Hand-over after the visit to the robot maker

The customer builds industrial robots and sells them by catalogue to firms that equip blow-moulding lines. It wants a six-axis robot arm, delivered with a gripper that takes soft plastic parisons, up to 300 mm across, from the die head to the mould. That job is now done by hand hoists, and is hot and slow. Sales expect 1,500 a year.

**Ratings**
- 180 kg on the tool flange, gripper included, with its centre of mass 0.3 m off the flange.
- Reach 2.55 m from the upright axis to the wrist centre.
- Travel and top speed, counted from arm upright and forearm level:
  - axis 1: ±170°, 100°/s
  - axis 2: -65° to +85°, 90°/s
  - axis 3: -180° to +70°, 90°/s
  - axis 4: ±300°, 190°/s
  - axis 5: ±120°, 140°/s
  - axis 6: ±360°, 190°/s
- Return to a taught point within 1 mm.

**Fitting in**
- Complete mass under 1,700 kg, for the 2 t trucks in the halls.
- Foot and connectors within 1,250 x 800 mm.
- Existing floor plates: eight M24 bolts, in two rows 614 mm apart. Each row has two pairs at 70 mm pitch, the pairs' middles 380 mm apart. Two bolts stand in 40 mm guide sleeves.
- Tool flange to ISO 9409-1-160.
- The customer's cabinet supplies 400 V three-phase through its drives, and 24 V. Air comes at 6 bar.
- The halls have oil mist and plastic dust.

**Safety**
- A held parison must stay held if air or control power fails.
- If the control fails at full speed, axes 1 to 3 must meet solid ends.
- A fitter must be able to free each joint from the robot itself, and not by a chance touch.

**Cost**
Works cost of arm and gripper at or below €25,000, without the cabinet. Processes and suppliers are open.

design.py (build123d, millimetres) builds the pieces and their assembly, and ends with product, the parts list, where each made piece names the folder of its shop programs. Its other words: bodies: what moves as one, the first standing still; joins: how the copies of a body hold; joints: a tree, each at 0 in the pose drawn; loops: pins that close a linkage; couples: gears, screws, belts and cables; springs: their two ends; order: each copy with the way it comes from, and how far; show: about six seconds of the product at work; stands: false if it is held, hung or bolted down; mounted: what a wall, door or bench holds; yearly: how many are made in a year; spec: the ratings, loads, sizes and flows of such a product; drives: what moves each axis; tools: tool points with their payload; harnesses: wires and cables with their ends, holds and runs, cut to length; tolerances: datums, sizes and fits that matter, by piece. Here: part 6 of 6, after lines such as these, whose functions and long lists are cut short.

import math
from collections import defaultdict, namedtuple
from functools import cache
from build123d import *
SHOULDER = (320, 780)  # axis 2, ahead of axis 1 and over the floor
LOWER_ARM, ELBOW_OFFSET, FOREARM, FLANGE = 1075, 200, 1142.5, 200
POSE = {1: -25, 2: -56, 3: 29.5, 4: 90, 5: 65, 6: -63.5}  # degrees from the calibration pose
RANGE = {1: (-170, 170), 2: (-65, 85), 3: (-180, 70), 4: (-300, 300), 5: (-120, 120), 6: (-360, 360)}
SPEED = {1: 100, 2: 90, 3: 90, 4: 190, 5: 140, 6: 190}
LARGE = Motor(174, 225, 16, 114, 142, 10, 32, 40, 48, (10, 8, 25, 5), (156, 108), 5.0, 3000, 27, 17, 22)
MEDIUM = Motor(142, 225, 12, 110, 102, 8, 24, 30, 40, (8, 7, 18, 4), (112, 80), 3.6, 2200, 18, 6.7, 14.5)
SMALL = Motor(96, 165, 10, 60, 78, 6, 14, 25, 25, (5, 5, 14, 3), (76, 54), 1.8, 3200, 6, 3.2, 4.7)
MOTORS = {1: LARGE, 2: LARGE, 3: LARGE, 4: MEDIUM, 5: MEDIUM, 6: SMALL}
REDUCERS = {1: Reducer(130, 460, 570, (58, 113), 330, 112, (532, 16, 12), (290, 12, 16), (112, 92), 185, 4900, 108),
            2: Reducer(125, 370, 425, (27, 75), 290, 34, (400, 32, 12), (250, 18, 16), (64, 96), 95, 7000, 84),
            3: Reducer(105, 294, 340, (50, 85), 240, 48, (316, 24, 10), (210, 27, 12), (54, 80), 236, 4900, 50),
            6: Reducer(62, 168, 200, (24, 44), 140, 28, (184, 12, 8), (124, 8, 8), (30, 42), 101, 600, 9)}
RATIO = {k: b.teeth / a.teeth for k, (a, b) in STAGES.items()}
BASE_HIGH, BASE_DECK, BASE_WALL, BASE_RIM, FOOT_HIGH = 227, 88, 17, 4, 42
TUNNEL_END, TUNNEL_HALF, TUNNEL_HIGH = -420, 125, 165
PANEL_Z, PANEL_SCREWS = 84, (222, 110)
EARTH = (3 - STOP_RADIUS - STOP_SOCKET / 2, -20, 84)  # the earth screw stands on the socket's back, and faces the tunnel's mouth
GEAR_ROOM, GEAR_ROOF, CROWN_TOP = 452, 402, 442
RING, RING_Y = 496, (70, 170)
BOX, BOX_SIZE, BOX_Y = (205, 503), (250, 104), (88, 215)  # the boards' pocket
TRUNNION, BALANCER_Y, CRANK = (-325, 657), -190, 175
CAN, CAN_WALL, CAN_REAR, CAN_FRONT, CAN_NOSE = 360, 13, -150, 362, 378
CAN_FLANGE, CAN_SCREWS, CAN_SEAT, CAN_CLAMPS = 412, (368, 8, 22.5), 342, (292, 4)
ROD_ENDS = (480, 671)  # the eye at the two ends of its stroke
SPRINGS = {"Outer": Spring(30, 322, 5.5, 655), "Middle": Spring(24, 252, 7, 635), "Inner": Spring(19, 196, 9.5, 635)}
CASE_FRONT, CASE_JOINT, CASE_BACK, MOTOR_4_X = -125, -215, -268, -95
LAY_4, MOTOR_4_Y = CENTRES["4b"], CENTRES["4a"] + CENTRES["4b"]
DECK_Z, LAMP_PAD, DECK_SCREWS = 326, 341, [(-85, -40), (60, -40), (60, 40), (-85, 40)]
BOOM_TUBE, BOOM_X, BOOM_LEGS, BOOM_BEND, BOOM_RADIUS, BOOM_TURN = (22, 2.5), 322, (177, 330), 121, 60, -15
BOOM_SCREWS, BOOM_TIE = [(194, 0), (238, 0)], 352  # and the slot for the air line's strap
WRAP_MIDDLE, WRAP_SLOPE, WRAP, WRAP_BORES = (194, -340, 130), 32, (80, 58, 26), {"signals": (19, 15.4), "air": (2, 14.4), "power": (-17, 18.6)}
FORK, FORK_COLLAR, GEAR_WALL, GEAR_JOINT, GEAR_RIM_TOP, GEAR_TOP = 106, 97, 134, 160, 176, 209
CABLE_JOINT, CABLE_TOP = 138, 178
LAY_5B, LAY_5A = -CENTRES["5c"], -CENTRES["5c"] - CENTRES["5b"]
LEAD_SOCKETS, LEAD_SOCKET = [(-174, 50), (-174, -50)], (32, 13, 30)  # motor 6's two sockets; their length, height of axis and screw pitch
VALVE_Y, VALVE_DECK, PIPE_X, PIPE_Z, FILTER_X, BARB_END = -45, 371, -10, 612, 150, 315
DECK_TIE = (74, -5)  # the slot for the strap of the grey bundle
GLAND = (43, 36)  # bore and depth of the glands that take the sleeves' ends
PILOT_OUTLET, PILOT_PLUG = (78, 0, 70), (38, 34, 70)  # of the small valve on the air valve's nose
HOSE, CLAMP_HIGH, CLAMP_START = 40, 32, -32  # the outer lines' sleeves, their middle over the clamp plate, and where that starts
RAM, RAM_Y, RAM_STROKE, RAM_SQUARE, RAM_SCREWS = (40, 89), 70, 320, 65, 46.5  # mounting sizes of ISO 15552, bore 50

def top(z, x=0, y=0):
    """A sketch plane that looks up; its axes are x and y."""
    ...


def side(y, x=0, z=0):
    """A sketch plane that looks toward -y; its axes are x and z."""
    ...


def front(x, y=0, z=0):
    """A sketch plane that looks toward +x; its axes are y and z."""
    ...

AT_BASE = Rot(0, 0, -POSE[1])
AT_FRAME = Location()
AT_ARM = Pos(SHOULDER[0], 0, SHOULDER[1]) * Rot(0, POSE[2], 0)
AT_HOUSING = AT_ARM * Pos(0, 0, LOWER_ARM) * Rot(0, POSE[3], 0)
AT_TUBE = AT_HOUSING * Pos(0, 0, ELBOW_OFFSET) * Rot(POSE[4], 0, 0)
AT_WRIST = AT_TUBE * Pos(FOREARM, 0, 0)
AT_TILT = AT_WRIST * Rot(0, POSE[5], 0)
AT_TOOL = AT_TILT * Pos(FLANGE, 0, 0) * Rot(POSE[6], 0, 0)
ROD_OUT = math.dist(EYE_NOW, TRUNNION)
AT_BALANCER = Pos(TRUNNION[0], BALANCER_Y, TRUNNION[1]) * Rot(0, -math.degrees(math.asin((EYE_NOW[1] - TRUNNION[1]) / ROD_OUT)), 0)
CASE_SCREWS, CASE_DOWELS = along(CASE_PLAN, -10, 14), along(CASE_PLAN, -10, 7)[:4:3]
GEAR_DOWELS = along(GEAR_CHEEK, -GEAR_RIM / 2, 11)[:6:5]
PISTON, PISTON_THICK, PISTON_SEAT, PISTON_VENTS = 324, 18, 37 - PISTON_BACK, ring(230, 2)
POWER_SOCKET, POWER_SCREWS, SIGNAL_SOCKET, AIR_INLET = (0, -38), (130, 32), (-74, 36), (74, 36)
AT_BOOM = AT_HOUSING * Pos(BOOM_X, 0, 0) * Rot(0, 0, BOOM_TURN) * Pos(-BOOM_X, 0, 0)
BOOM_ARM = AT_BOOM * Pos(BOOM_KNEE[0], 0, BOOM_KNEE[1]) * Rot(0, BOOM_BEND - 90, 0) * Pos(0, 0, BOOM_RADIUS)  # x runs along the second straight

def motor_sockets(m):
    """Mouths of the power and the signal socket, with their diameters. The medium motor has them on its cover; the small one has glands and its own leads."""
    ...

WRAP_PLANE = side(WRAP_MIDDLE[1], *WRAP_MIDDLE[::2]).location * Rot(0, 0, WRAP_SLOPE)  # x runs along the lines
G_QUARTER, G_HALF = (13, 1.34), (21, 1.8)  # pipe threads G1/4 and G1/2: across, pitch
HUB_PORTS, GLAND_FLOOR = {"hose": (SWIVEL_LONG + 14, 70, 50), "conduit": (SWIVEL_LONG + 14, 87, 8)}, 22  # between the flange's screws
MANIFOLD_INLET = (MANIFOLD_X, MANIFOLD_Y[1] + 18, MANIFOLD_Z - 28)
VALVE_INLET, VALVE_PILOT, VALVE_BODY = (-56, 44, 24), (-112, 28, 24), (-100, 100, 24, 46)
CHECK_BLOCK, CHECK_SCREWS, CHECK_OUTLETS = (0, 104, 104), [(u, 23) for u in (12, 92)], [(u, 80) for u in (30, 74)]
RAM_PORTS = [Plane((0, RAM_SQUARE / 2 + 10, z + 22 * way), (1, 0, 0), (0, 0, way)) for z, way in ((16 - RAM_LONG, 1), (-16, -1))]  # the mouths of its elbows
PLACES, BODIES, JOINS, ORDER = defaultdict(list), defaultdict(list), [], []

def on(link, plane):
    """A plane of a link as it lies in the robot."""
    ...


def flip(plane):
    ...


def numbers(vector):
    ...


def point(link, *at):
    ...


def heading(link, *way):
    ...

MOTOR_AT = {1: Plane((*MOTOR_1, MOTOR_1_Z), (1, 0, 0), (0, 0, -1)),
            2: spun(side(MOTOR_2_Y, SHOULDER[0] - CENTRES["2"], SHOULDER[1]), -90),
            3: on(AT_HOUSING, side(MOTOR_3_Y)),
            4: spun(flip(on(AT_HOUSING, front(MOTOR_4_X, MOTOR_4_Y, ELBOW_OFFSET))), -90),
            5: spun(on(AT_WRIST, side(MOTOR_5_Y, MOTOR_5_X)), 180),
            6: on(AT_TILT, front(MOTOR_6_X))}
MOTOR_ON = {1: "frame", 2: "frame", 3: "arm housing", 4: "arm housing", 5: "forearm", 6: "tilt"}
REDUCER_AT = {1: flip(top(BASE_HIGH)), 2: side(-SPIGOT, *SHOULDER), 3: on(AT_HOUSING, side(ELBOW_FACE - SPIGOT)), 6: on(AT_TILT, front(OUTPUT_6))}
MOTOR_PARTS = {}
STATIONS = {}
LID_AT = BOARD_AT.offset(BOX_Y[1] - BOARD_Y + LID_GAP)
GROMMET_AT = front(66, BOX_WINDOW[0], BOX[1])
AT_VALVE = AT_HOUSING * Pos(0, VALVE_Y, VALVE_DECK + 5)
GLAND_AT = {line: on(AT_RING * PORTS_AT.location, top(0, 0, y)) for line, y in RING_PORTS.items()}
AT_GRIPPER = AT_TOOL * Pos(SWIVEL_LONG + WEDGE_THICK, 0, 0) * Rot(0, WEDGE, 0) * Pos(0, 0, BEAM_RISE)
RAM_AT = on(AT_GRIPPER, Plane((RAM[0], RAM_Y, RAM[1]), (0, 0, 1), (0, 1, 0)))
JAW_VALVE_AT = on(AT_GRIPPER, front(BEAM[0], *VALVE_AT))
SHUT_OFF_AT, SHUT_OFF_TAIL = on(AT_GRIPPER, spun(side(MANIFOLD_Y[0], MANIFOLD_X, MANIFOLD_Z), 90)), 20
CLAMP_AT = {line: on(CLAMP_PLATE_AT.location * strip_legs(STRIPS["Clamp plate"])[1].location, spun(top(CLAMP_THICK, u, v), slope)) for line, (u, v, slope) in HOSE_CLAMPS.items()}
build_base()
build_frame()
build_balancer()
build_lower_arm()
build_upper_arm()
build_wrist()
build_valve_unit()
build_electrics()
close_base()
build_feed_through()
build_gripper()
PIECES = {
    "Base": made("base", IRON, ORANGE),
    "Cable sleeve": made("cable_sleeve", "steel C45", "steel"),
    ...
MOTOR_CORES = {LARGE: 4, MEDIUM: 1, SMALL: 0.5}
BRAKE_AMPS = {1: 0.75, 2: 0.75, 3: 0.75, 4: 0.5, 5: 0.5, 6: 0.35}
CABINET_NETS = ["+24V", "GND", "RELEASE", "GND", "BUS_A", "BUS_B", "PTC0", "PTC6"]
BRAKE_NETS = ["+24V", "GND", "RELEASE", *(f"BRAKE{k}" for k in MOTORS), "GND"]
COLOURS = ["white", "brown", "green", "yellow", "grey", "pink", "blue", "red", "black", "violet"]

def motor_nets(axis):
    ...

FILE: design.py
def tie(station, at, way, leg=-1, **more):
    """A strap round a bundle and a bracket's leg; at and way count along the leg, across it and off its face."""
    return {"tie": STATIONS[station][0], **breakout(STATIONS[station][leg].location, at, way), **more}


def wrapped(line):
    return {"by": "Cable wrap-1", **breakout(AT_HOUSING * WRAP_PLANE, (0, WRAP_BORES[line][0], 0), ALONG)}


def bundled(*via):
    return {"via": list(via), "cover": "ties"}


def motor_cores(axis):
    """Net, colour and current of each."""
    return [(phase, colour, 0) if phase == "PE" else (f"{phase}{axis}", colour, MOTORS[axis].amps) for phase, colour in PHASES.items()]


def breakout(link, at, way):
    return {"at": point(link, *at), "along": heading(link, *way)}


def outlet(copy, by, link, at, out, **more):
    return {"on": copy, "by": by, "at": point(link, *at), "out": heading(link, *out), **more}


def motor_end(axis, socket, by, **more):
    part = "cover" if MOTORS[axis] is MEDIUM else "case"
    return outlet(MOTOR_PARTS[axis][part], by, MOTOR_AT[axis].location, motor_sockets(MOTORS[axis])[socket][0], ALONG, **more)


def lead_socket(socket, by, way, **more):
    """Motor 6's leads end in two sockets under the wrist's cable cover, where a hand reaches them."""
    x, z = LEAD_SOCKETS[socket]
    return outlet(f"Lead socket-{socket + 1}", by, AT_WRIST, (x + way * LEAD_SOCKET[0] / 2, CABLE_JOINT + LEAD_SOCKET[1], z), (way, 0, 0), **more)


def motor_plug(axis, socket, by):
    return lead_socket(socket, by, -1, keyed="printed sleeves") if axis == 6 else motor_end(axis, socket, by, keyed="printed sleeves")


def led(link, *points):
    return [point(link, *p) for p in points]


ALONG, ACROSS, THROUGH, SLANT, RISING = (1, 0, 0), (0, 1, 0), (0, 0, 1), (0, 0.75, 0.65), (-0.65, 0, 0.75)
ON_MOTOR_5, ON_PANEL = STATIONS["wrist"][0], "@connector plate"  # the bundles are drawn out and tied to the plate before it goes in
AT_PANEL = AT_BASE * Pos(TUNNEL_END, 0, PANEL_Z)
PHASES = {"U": "black", "V": "black", "W": "grey", "PE": "green-yellow"}

POWER = {
    "name": "Power", "after": "Measurement board-1",
    "ends": {"cabinet": outlet("Power socket-1", "lead", AT_PANEL, (15, -3, POWER_SOCKET[1]), ALONG, row=heading(AT_BASE, *ACROSS), pitch=3.4),
             "24 V module": outlet("Power socket-1", "lead", AT_PANEL, (15, 46, POWER_SOCKET[1]), ALONG, row=[0, 0, 1], pitch=3),
             **{f"motor {k}": motor_plug(k, 0, {LARGE: "M23 4", MEDIUM: "M17 4", SMALL: "M12 power 4"}[m]) for k, m in MOTORS.items()},
             "lamp": outlet("Signal lamp-1", "M8 3", STATIONS["lamp"][1].location, (16, 0, 10.5), THROUGH, keyed="three pins"),
             "valve": outlet("Air valve-1", "M8 4", AT_HOUSING, (-130, VALVE_Y + 34, VALVE_DECK + 85), ACROSS, keyed="printed sleeves"),
             "pilot": outlet("Air valve-1", "M8 4", AT_VALVE, PILOT_PLUG, ACROSS, keyed="printed sleeves")},
    "holds": {"base": tie("base cables", (128, -23, 0), ALONG, after=ON_PANEL), "centre": tie("centre", (7, 12, -16), ALONG), "left": breakout(AT_FRAME, (16, 170, 604), ACROSS),
              "shoulder": tie("shoulder", (81, -18, 15), SLANT), "low": tie("low cables", (16, -20, 0), THROUGH), "high": tie("high cables", (16, 20, 0), THROUGH),
              "waist": wrapped("power"), "top": tie("top", (69, 0, -12.5), ACROSS),
              "deck": breakout(AT_HOUSING, (10, 128, 372), ALONG), "rear": tie("rear", (8, -16.5, 0), ALONG),
              "wrist": tie("wrist", (15, 14, 1), RISING, after=ON_MOTOR_5)},
    "runs": [bundled("cabinet", 155, "base"), bundled("24 V module", 140, "base"),
             ["base", 900, *led(AT_BASE, (-160, 20, 42), (-70, -60, 38), (20, -62, 62), (22, -10, 150)), [-6, 14, 240], [-14, 14, 400], "centre"],
             bundled("centre", 230, [-12, 26, 570], [14, 90, 604], "left"),
             ["left", 450, [60, 300, 540], [190, 385, 520], "motor 2"],
             ["left", 595, [16, 340, 610], [-55, 430, 624], "motor 1"],
             bundled("centre", 600, [10, 20, 590], [85, -30, 555], [92, -150, 452], [84, -260, 480], "shoulder"),
             ["shoulder", 740, [230, -335, 605], [325, -325, 695], [335, -272, 800], [295, -248, 925], "low"],
             bundled("low", 600, *led(AT_ARM, (130, -262, 550)), "high"),
             bundled("high", 510, *led(AT_ARM, (70, -290, 985), (70, -365, 1040), (100, -390, 1110)), "waist"),
             bundled("waist", 545, *led(AT_HOUSING, (295, -305, 175), (335, -220, 225), (320, -130, 300), (275, -65, 365)), "top"),
             ["top", 565, *led(AT_HOUSING, (270, 120, 300), (275, 136, 60)), "motor 3"],
             ["top", 380, *led(AT_HOUSING, (215, 140, 385), (152, 215, 320)), "motor 4"],
             bundled("top", 330, *led(AT_HOUSING, (180, 105, 378)), "deck", 234, "rear"),
             ["deck", 270, *led(AT_HOUSING, (-90, 90, 360), (-150, 15, 358)), "lamp"],
             ["deck", 235, *led(AT_HOUSING, (-80, 120, 410), (-128, 65, 452)), "valve"],
             ["deck", 235, *led(AT_HOUSING, (-50, 122, 392), (-52, 90, 430), (10, 62, 446)), "pilot"],
             ["rear", 1515, *led(AT_HOUSING, (-345, 110, 325), (-372, 40, 238), (-270, 2, 205)), *led(AT_TUBE, (-190, 5, 7), (150, 0, 10), (620, 5, 14), (715, 45, 13), (757, 112, 12)), "wrist"],
             ["wrist", 40, "motor 5"],
             ["wrist", 141, *led(AT_WRIST, (-320, 148, 34), (-280, 148, 50)), "motor 6"]],
    "cables": [*({"kind": f"4x{MOTOR_CORES[m]} ETFE torsion robot cable 1000 V", "from": "cabinet", "to": f"motor {k}",
                  "cores": [[net, str(4 * k - 4 + pin), str(pin), colour, amps] for pin, (net, colour, amps) in enumerate(motor_cores(k), 1)]} for k, m in MOTORS.items()),
               {"kind": "2x0.14 screened robot cable", "from": "24 V module", "to": "lamp", "cores": [["LAMP", "1", "1", "brown", 0.05], ["0V", "2", "3", "blue", 0.05]]},
               {"kind": "2x0.14 screened robot cable", "from": "24 V module", "to": "valve", "cores": [["AIR", "3", "1", "brown", 0.2], ["0V", "4", "3", "blue", 0.2]]},
               {"kind": "2x0.14 screened robot cable", "from": "24 V module", "to": "pilot", "cores": [["OPEN", "5", "1", "brown", 0.1], ["0V", "6", "3", "blue", 0.1]]}],
}

# It is long enough for the plate to lie aside while its screw is driven.
EARTH_LEAD = {
    "name": "Earth lead", "after": "Measurement board-1",
    "ends": {"rail": outlet("Power socket-1", "lead", AT_PANEL, (15, -49, POWER_SOCKET[1] - 8), ALONG),
             "base": outlet("Base-1", "ring M6", AT_BASE, EARTH, (0, -0.6, -0.8), row=heading(AT_BASE, -1, 0, 0))},
    "runs": [["rail", 280, *led(AT_BASE, (-320, -78, 26), (-272, -60, 36), (-315, -40, 48)), "base"]],
    "wires": [["PE", "rail.1", "base.1", "6 mm2 flex green-yellow"]],
}

SIGNALS = {
    "name": "Signals", "after": "Measurement board-1",
    "ends": {"cabinet": outlet("Signal socket-1", "lead", AT_PANEL, (14, -SIGNAL_SOCKET[0], SIGNAL_SOCKET[1]), (1, 0, 0), pitch=1.6),
             **{ref: {"board": "Measurement board-1", "ref": ref, "keyed": "cut lengths and printed sleeves"} for ref in ("J1", "J2", "J3", "J4")},
             **{f"motor {k}": motor_plug(k, 1, "M12 12") for k in MOTORS}},
    "holds": {"box": breakout(AT_FRAME, (100, 178, BOX[1]), (1, 0, 0)), "left": breakout(AT_FRAME, (40, 178, BOX[1]), (1, 0, 0)), "window": breakout(AT_FRAME, (-12, 56, 564), ACROSS),
              "grommet": {"by": "Cable grommet-1", "after": "Cable grommet-1", **breakout(GROMMET_AT.location, (0, 0, 6), THROUGH)},
              "base": tie("base cables", (110, 15.5, 0), ALONG, after=ON_PANEL), "centre": tie("centre", (1, -5, -8), ALONG),
              "shoulder": tie("shoulder", (59, -17.5, 12.5), SLANT), "low": tie("low cables", (42, 17, 0), THROUGH), "high": tie("high cables", (42, 17, 0), THROUGH),
              "waist": wrapped("signals"), "deck": {"tie": "Valve deck-1", **breakout(AT_HOUSING, (DECK_TIE[0] + 20, DECK_TIE[1], VALVE_DECK + 3), (-0.25, 0.97, 0))},
              "rear": tie("rear", (18, 16.5, 0), ALONG), "wrist": tie("wrist", (15, -14.5, 1), RISING, after=ON_MOTOR_5)},
    "runs": [["J1", 101, "box"], ["J2", 100, "box"], ["J3", 150, "box"], ["J4", 155, "box"],
             ["box", 28, "grommet", 32, "left"],
             ["left", 170, [-10, 140, 535], "window"],
             ["left", 570, [-15, 230, 500], [60, 330, 490], [230, 388, 500], "motor 2"],
             ["left", 580, [-20, 240, 540], [-80, 390, 600], "motor 1"],
             ["window", 116, [-22, 4, 552], "centre"],
             ["centre", 860, [-6, -10, 400], [14, 6, 220], *led(AT_BASE, (10, 45, 100), (-70, 80, 55), (-180, 70, 85)), "base"],
             bundled("base", 120, "cabinet"),
             bundled("window", 640, [30, -10, 530], [105, -110, 470], [112, -150, 445], [90, -235, 480], "shoulder"),
             ["shoulder", 740, [230, -310, 595], [330, -305, 695], [340, -250, 800], [300, -222, 935], "low"],
             bundled("low", 600, *led(AT_ARM, (130, -238, 550)), "high"),
             ["high", 570, *led(AT_ARM, (20, -268, 985), (-10, -320, 1060), (40, -360, 1150)), "waist"],
             {"via": ["waist", 465, *led(AT_HOUSING, (240, -310, 215), (215, -220, 310), (150, -110, 365)), "deck"], "cover": "grey braid"},
             ["deck", 560, *led(AT_HOUSING, (130, 85, 365), (225, 125, 270), (230, 136, 70)), "motor 3"],
             ["deck", 350, *led(AT_HOUSING, (105, 120, 395), (125, 210, 320)), "motor 4"],
             bundled("deck", 410, *led(AT_HOUSING, (65, 75, 372), (0, 95, 370)), "rear"),
             ["rear", 1470, *led(AT_HOUSING, (-325, 70, 315), (-345, 5, 235), (-270, -10, 200)), *led(AT_TUBE, (-190, 0, -7), (150, 0, -10), (620, 5, -14), (715, 45, -13), (757, 112, -12)), "wrist"],
             ["wrist", 52, "motor 5"],
             ["wrist", 146, *led(AT_WRIST, (-320, 148, -32), (-280, 148, -50)), "motor 6"]],
    "cables": [{"kind": "4x0.5 PUR torsion robot cable", "from": "J1", "to": "cabinet",
                "cores": [[net, str(pin), str(pin), COLOURS[pin - 1], 3.6] for pin, net in enumerate(CABINET_NETS[:4], 1)]},
               {"kind": "2x2x0.14 screened robot cable", "from": "J1", "to": "cabinet",
                "cores": [[net, str(pin), str(pin), COLOURS[pin - 1], 0.05] for pin, net in enumerate(CABINET_NETS[4:], 5)]},
               *({"kind": "5x2x0.14 screened robot cable", "from": f"J{(k + 3) // 2}", "to": f"motor {k}",
                  "cores": [[net, str(pin + 10 * (1 - k % 2)), str(pin), COLOURS[pin - 1], BRAKE_AMPS[k] if pin in (7, 8) else 0.02] for pin, net in enumerate(motor_nets(k), 1)]}
                 for k in MOTORS)],
}

# Motor 6's own leads are loose cores in a closed sleeve, which twist in the bore of axis 5.
MOTOR_6_LEADS = [{
    "name": f"Motor 6 {harness.lower()}", "after": "Measurement board-1",
    "ends": {"socket": lead_socket(socket, "mould", 1), "motor": motor_end(6, socket, "lead", pitch=pitch, row=heading(AT_TILT, *ALONG))},
    "runs": [{"via": ["socket", 280, *led(AT_WRIST, (-60, 162, 44 * way), (-6, 156, 14 * way)), "motor"], "cover": "sleeve"}],
    "wires": wires,
} for socket, (harness, way, pitch, wires) in enumerate((
    ("Power", 1, 2.5, [[net, f"socket.{pin}", f"motor.{pin}", f"{MOTOR_CORES[SMALL]} mm2 PTFE flex 600 V {colour}", amps] for pin, (net, colour, amps) in enumerate(motor_cores(6), 1)]),
    ("Signals", -1, 1.2, [[net, f"socket.{pin}", f"motor.{pin}", f"0.14 mm2 flex {COLOURS[pin - 1]}", BRAKE_AMPS[6]] for pin, net in enumerate(motor_nets(6), 1)])))]

BRAKE_LINK = {
    "name": "Brake link", "after": "Measurement board-1",
    "ends": {"board": {"board": "Measurement board-1", "ref": "J5"}, "buttons": {"board": "Brake release board-1", "ref": "J1"}},
    "runs": [{"via": ["board", 174, "buttons"], "cover": "ties"}],
    "wires": [[net, f"board.{pin}", f"buttons.{pin}", f"AWG20 {COLOURS[pin - 1]}", 0.75 if "BRAKE" in net else 1.8 if net == "GND" else 3.6] for pin, net in enumerate(BRAKE_NETS, 1)],
}

BATTERY_LEAD = {
    "name": "Battery lead", "after": "Measurement board-1",
    "ends": {"board": {"board": "Measurement board-1", "ref": "J6"}, "cells": outlet("Battery-1", "lead", LID_AT.location, (-82, 18, -40), (1, 0, 0))},
    "runs": [{"via": ["board", 128, "cells"], "cover": "twisted"}],
    "wires": [["VBAT", "board.1", "cells.1", "AWG24 red", 0.01], ["GND", "board.2", "cells.2", "AWG24 black", 0.01]],
}

# In the base it lies in a coil round axis 1, which winds and unwinds as the frame turns.
AIR_LINE = {
    "name": "Air line", "after": "Measurement board-1",
    "ends": {"inlet": outlet("Air coupling-1", "fitting", AT_PANEL, (7, -AIR_INLET[0], AIR_INLET[1]), (1, 0, 0)),
             "valve": outlet("Air valve-1", "fitting", AT_HOUSING, (-40, VALVE_Y + 56, VALVE_DECK + 85), ACROSS)},
    "holds": {"base": tie("base hose", (110, -17.5, 0), ALONG, after=ON_PANEL), "centre": tie("centre", (13, -17, -9), ALONG), "shoulder": tie("shoulder", (103, -16, 11.5), SLANT),
              "low": tie("low hose", (42, -17.5, 0), THROUGH), "high": tie("high hose", (22, -17.5, 0), THROUGH),
              "waist": wrapped("air"), "boom": {"tie": "Boom foot-1", **breakout(AT_HOUSING, (BOOM_TIE + 10, 0, DECK_Z + 17.5), ACROSS)}},
    "runs": [["inlet", 126, "base"],
             ["base", 1340, *led(AT_BASE, (-170, -75, 105), (0, -170, 100), (155, -70, 90), (125, 100, 88), (0, 140, 92), (-75, 60, 112), (-38, -4, 160)), [-12, -22, 240], [-20, -22, 420], "centre"],
             ["centre", 590, [12, -8, 580], [90, -30, 540], [100, -140, 450], [70, -280, 470], "shoulder"],
             ["shoulder", 920, [247, -345, 585], [354, -335, 569], [458, -330, 632], [490, -320, 731], [435, -240, 800], [320, -222, 860], "low"],
             ["low", 575, *led(AT_ARM, (50, -250, 550)), "high"],
             ["high", 500, *led(AT_ARM, (20, -295, 990), (60, -385, 1040), (95, -410, 1110)), "waist"],
             ["waist", 505, *led(AT_HOUSING, (290, -320, 195), (360, -240, 240), (380, -130, 300)), "boom"],
             ["boom", 640, *led(AT_HOUSING, (300, 115, 390), (170, 150, 445), (0, 130, 456)), "valve"]],
    "cables": [{"kind": "blue PU hose 14x10", "d": 14, "from": "inlet", "to": "valve"}],
}


def boom_tie(along_boom, level, way=ALONG):
    """The tan hose lies over the boom (level 1), the black one under it."""
    return {"tie": "Hose boom-1", **breakout(BOOM_ARM, (along_boom, -21, 23 * level), way)}


def wrist_clamp(line):
    return {"by": f"Hose clamp-{list(CLAMP_AT).index(line) + 1}", **breakout(CLAMP_AT[line].location, (0, 0, CLAMP_HIGH), ALONG)}


def swivel_gland(line):
    return outlet(f"Swivel gland-{list(GLAND_AT).index(line) + 1}", "fitting", GLAND_AT[line].location, (0, 0, GLAND_FLOOR), THROUGH)


def hub_port(line):
    return outlet("Feed-through hub-1", "fitting", AT_TOOL, HUB_PORTS[line], THROUGH)


# Each outer line is a hose in a smooth sleeve. From the boom it bows out sideways, far enough to wind round the wrist over the whole of axis 4
# From the wrist's clamp an arch follows axis 5, and the gland's swivel takes its twist. The feed-through leaves axis 6 free.
FEED_HOSE = {
    "name": "Feed hose",
    "ends": {"filter": outlet("Hose tail-1", "fitting", AT_HOUSING, (BARB_END - GLAND[1], VALVE_Y, PIPE_Z), ALONG), "ring": swivel_gland("hose")},
    "holds": {"knee": boom_tie(20, 1), "middle": boom_tie(110, 1), "tip": boom_tie(184, 1, (0.98, 0.12, 0.14)), "wrist": wrist_clamp("hose")},
    "runs": [{"via": ["filter", 164, "knee", 91, "middle", 75, "tip", 1405,
                      *led(AT_WRIST, (-260, 365, 180), (0, 415, 290), (200, 445, 410), (335, 450, 520), (425, 385, 530), (375, 290, 400), (260, 220, 240)),
                      "wrist", 490, *led(AT_WRIST, (190, 220, 5), (255, 265, -65), (250, 275, -120), (185, 235, -155)), "ring"], "cover": "brown sleeve 38"}],
    "cables": [{"kind": "black PU hose 16x12", "d": 16, "from": "filter", "to": "ring"}],
}

HOSE_PACKAGE = {
    "name": "Hose package",
    "ends": {"valve": outlet("Air valve-1", "fitting", AT_VALVE, PILOT_OUTLET, ALONG), "ring": swivel_gland("conduit")},
    "holds": {"mouth": {"tie": "Hose boom-1", **breakout(AT_BOOM, (BOOM_X, -31, 480), (0.65, 0, 0.75))},
              "knee": boom_tie(60, -1), "tip": boom_tie(241, -1, (1.0, -0.02, -0.05)), "wrist": wrist_clamp("conduit")},
    "runs": [["valve", 275, *led(AT_HOUSING, (160, -45, 415), (250, -38, 425)), "mouth"],
             {"via": ["mouth", 144, "knee", 182, "tip", 1530,
                      *led(AT_WRIST, (-250, 285, -45), (20, 410, -135), (215, 560, -150), (380, 690, -120), (460, 620, -85), (415, 460, -5), (295, 290, 55)),
                      "wrist", 575, *led(AT_WRIST, (205, 180, -20), (280, 245, -95), (255, 275, -145), (155, 250, -180)), "ring"], "cover": "sleeve 38"}],
    "cables": [{"kind": "grey PU hose 14x10", "d": 14, "from": "valve", "to": "ring"}],
}

MANIFOLD_HOSE = {
    "name": "Manifold hose",
    "ends": {"hub": hub_port("hose"), "manifold": outlet("Manifold-1", "fitting", AT_GRIPPER, MANIFOLD_INLET, (0, 0, -1))},
    "runs": [["hub", 143, "manifold"]],
    "cables": [{"kind": "black PU hose 16x12", "d": 16, "from": "hub", "to": "manifold"}],
}

# The supply hose and the pilot line are tied together in one loop, which comes down to the valve on the beam's front.
VALVE_HOSES = {
    "name": "Valve hoses",
    "ends": {"cock": outlet("Shut-off cock-1", "fitting", SHUT_OFF_AT.location, (0, 0, 2 * G_HALF[0] + 16 + SHUT_OFF_TAIL), THROUGH), "hub": hub_port("conduit"),
             "inlet": outlet("Jaw valve-1", "fitting", JAW_VALVE_AT.location, VALVE_INLET, ACROSS), "pilot": outlet("Jaw valve-1", "fitting", JAW_VALVE_AT.location, VALVE_PILOT, ACROSS)},
    "holds": {"first": breakout(AT_GRIPPER, (-30, -250, 181), (0.15, -1, 0.1)), "last": breakout(AT_GRIPPER, (135, -345, 125), (-0.6, 0.4, -0.7))},
    "runs": [["cock", 101, "first"],
             ["hub", 505, *led(AT_GRIPPER, (-45, 90, 70), (-25, 60, 135), (-10, -20, 140), (-25, -140, 150)), "first"],
             bundled("first", 600, *led(AT_GRIPPER, (10, -400, 205), (80, -515, 225), (170, -505, 220), (190, -420, 185)), "last"),
             ["last", 146, "inlet"], ["last", 170, "pilot"]],
    "cables": [{"kind": "black PU hose 25x19", "d": 25, "from": "cock", "to": "inlet"}, {"kind": "black PU hose 10x7", "d": 10, "from": "hub", "to": "pilot"}],
}

JAW_HOSES = [{
    "name": name + " hose",
    "ends": {"valve": outlet("Check block-1", "fitting", JAW_VALVE_AT.location, (*at, VALVE_BODY[3] + 14), THROUGH),
             "cylinder": outlet("Cylinder body-1", "fitting", RAM_AT.location * port.location, (0, 0, 0), THROUGH)},
    "runs": [["valve", length, *led(AT_GRIPPER, *way), "cylinder"]],
    "cables": [{"kind": "black PU hose 8x6", "d": 8, "from": "valve", "to": "cylinder"}],
} for name, at, port, length, way in zip(("Opening", "Closing"), CHECK_OUTLETS, RAM_PORTS, (250, 310), ([(165, -225, 55), (130, -215, 95), (90, -260, 92)], [(160, -170, 45), (130, -90, 80)]))]

HARNESSES = [POWER, EARTH_LEAD, SIGNALS, *MOTOR_6_LEADS, BRAKE_LINK, BATTERY_LEAD, AIR_LINE, FEED_HOSE, HOSE_PACKAGE, MANIFOLD_HOSE, VALVE_HOSES, *JAW_HOSES]


# ---------------------------------------------------------------- Joints and drives

def hinge(name, fixed, moves, plane, span=None):
    return {"name": name, "type": "hinge", "on": fixed, "moves": moves, "at": numbers(plane.origin), "axis": numbers(plane.z_dir), **({"range": span} if span else {})}


def spur(follows, drive, stage, between, way=1):
    return {"follows": follows, "drive": drive, "ratio": -way * RATIO[stage], "between": [name + "-1" for name in between]}


def cycloid(follows, drive, ratio, between):
    return {"follows": follows, "drive": drive, "ratio": ratio, "between": [name + "-1" for name in between], "unit": True}


LINKS = ["base", "frame", "lower arm", "arm housing", "forearm", "tilt", "tool"]
AXES = {1: top(BASE_HIGH), 2: flip(side(0, *SHOULDER)), 3: flip(REDUCER_AT[3]), 4: on(AT_TUBE, front(0)), 5: flip(on(AT_WRIST, side(0))), 6: REDUCER_AT[6]}
CENTRE_STAGE = 218 / 18
GEARING = {1: REDUCERS[1].ratio, 2: REDUCERS[2].ratio * RATIO["2"], 3: REDUCERS[3].ratio, 4: RATIO["4a"] * RATIO["4b"], 5: RATIO["5a"] * RATIO["5b"] * RATIO["5c"], 6: REDUCERS[6].ratio}
EFFICIENCY = {1: 0.85, 2: 0.85, 3: 0.85, 4: 0.96, 5: 0.94, 6: 0.85}
GEAR_LIMIT = {4: 1300, 5: 1000, **{axis: r.torque for axis, r in REDUCERS.items()}}  # N m; on 4 and 5 by the flanks of the last pinion
RATED = {axis: min(round(MOTORS[axis].torque * GEARING[axis] * EFFICIENCY[axis] - 5, -1), GEAR_LIMIT[axis]) for axis in AXES}
PEAK = {axis: 2.5 * RATED[axis] if axis in REDUCERS else 2 * GEAR_LIMIT[axis] for axis in AXES}
DOWEL_HOLES = {"Arm housing": [(CASE_JOINT + 4, y, z + ELBOW_OFFSET) for y, z in CASE_DOWELS], "Gear cover": [(CASE_JOINT - 4, y, z) for y, z in CASE_DOWELS],
               "Wrist housing": [(x, 4 - GEAR_JOINT, z) for x, z in GEAR_DOWELS], "Wrist gear cover": [(x, -4 - GEAR_JOINT, z) for x, z in GEAR_DOWELS]}
FIRST = {3: {"after": {"axis 2": -POSE[2]}}}  # the forearm folds right back only with the lower arm clear of the balancer

product = {
    "name": "Six-axis industrial robot, 180 kg, 2.55 m",
    "yearly": 1500,
    "pieces": PIECES,
    "bodies": dict(BODIES),
    "joins": JOINS,
    "joints": [
        *(hinge(f"axis {k}", LINKS[k - 1], LINKS[k], AXES[k], [end - POSE[k] for end in RANGE[k]]) | FIRST.get(k, {}) for k in AXES),
        *(hinge(f"rotor {k}", MOTOR_ON[k], f"rotor {k}", MOTOR_AT[k]) for k in AXES),
        hinge("centre gear", "frame", "centre gear", top(GEAR_ROOF - 20)),
        hinge("input shaft", "frame", "input shaft", side(RING_Y[0], *SHOULDER)),
        hinge("layshaft 4", "arm housing", "layshaft 4", flip(on(AT_HOUSING, front(CASE_JOINT, LAY_4, ELBOW_OFFSET)))),
        hinge("layshaft 5a", "forearm", "layshaft 5a", on(AT_WRIST, side(-GEAR_JOINT, LAY_5A))),
        hinge("layshaft 5b", "forearm", "layshaft 5b", on(AT_WRIST, side(-GEAR_JOINT, LAY_5B))),
        hinge("balancer swing", "frame", "balancer", side(BALANCER_Y, *TRUNNION), [-2, 32]),
        {"name": "balancer stroke", "type": "slide", "on": "balancer", "moves": "balancer rod", "at": point(AT_BALANCER, CAN_NOSE, 0, 0), "axis": heading(AT_BALANCER, 1, 0, 0),
         "range": [round(end - ROD_OUT) for end in ROD_ENDS]},
        {"name": "jaw", "type": "slide", "on": "tool", "moves": "jaw", "at": numbers(RAM_AT.origin), "axis": numbers(RAM_AT.z_dir), "range": [0, RAM_STROKE]},
    ],
    "loops": [{"between": ["balancer rod", "lower arm"], "at": point(AT_BALANCER, ROD_OUT, 0, 0), "axis": [0, 1, 0]}],
    "springs": [{"copy": name + " spring-1", "from": ["balancer rod", point(AT_BALANCER, ROD_OUT + PISTON_SEAT, 0, 0)], "to": ["balancer", point(AT_BALANCER, CAN_SEAT, 0, 0)]} for name in SPRINGS],
    "couples": [
        cycloid("centre gear", "axis 1", -REDUCERS[1].ratio / CENTRE_STAGE, ["Reducer 1 centre gear", "Reducer 1 crank"]),
        cycloid("rotor 1", "centre gear", CENTRE_STAGE, ["Reducer 1 input gear", "Reducer 1 centre gear"]),
        cycloid("input shaft", "axis 2", -REDUCERS[2].ratio, ["Reducer 2 input gear", "Reducer 2 crank"]),
        spur("rotor 2", "input shaft", "2", ["Shoulder pinion", "Shoulder input wheel"]),
        cycloid("rotor 3", "axis 3", REDUCERS[3].ratio, ["Reducer 3 input gear", "Reducer 3 crank"]),
        spur("layshaft 4", "axis 4", "4b", ["Forearm layshaft", "Forearm wheel"], -1),
        spur("rotor 4", "layshaft 4", "4a", ["Forearm pinion", "Forearm lay wheel"]),
        spur("layshaft 5b", "axis 5", "5c", ["Wrist second layshaft", "Tilt wheel"], -1),
        spur("layshaft 5a", "layshaft 5b", "5b", ["Wrist first layshaft", "Wrist second wheel"]),
        spur("rotor 5", "layshaft 5a", "5a", ["Wrist pinion", "Wrist first wheel"]),
        cycloid("rotor 6", "axis 6", REDUCERS[6].ratio, ["Reducer 6 input gear", "Reducer 6 crank"]),
    ],
    # With 180 kg 0.3 m off the flange, axis 2 carries up to 11.8 kN m. The balancer takes up to 7.8, and leaves the drive 5.4 at most.
    # Rated torques are those that the motors hold at standstill without end; the top speeds are reached within a move.
    "drives": [*({"joint": f"axis {k}", "by": [MOTOR_PARTS[k]["stator"], MOTOR_PARTS[k]["rotor"]], "rated": RATED[k], "peak": PEAK[k], "speed": SPEED[k], "brake": True} for k in AXES),
               {"joint": "jaw", "by": ["Cylinder body-1", "Cylinder rod-1"], "rated": 690, "peak": 990, "speed": 300}],
    "tools": [{"on": "Tool disc-1", "at": point(AT_TOOL, 0, 0, 0), "payload_kg": 180}],
    # The gear covers' dowel holes are reamed in the set-up that bores the bearing seats, and are held as closely.
    "tolerances": {name: {"features": [{"at": list(at), "d": 6, "position": 0.05} for at in holes]} for name, holes in DOWEL_HOLES.items()},
    "harnesses": HARNESSES,
    "order": ORDER,
    "show": [{"move": {"jaw": 300}, "seconds": 1.2},
             {"move": {"jaw": 0}, "seconds": 1.2},
             {"move": {"axis 1": 30, "axis 2": 45, "axis 3": -38, "axis 4": -25, "axis 5": -25, "axis 6": 25}, "seconds": 1.3},
             {"move": {"axis 1": 65, "axis 2": 110, "axis 3": -95, "axis 4": -30, "axis 5": -40, "axis 6": 20}, "seconds": 1.3},
             {"move": {"jaw": 300}, "seconds": 1.2},
             {"move": {"axis 1": 0, "axis 2": 0, "axis 3": 0, "axis 4": 0, "axis 5": 0, "axis 6": 0, "jaw": 0}, "seconds": 2}],
    "stands": False,
    "mounted": ["Base-1"],
    "spec": {"grams": 1360000,  # 1310 kg, and an estimated 50 kg of gripper, valve unit and hoses
             "loads": [{"on": "Tool disc-1", "newtons": 1770, "way": [0, 0, -1]},
                       *({"on": f"Pinch plate-{k}", "newtons": 990, "way": heading(AT_GRIPPER, 0, way, 0)} for k, way in ((1, -1), (2, 1)))]},
}
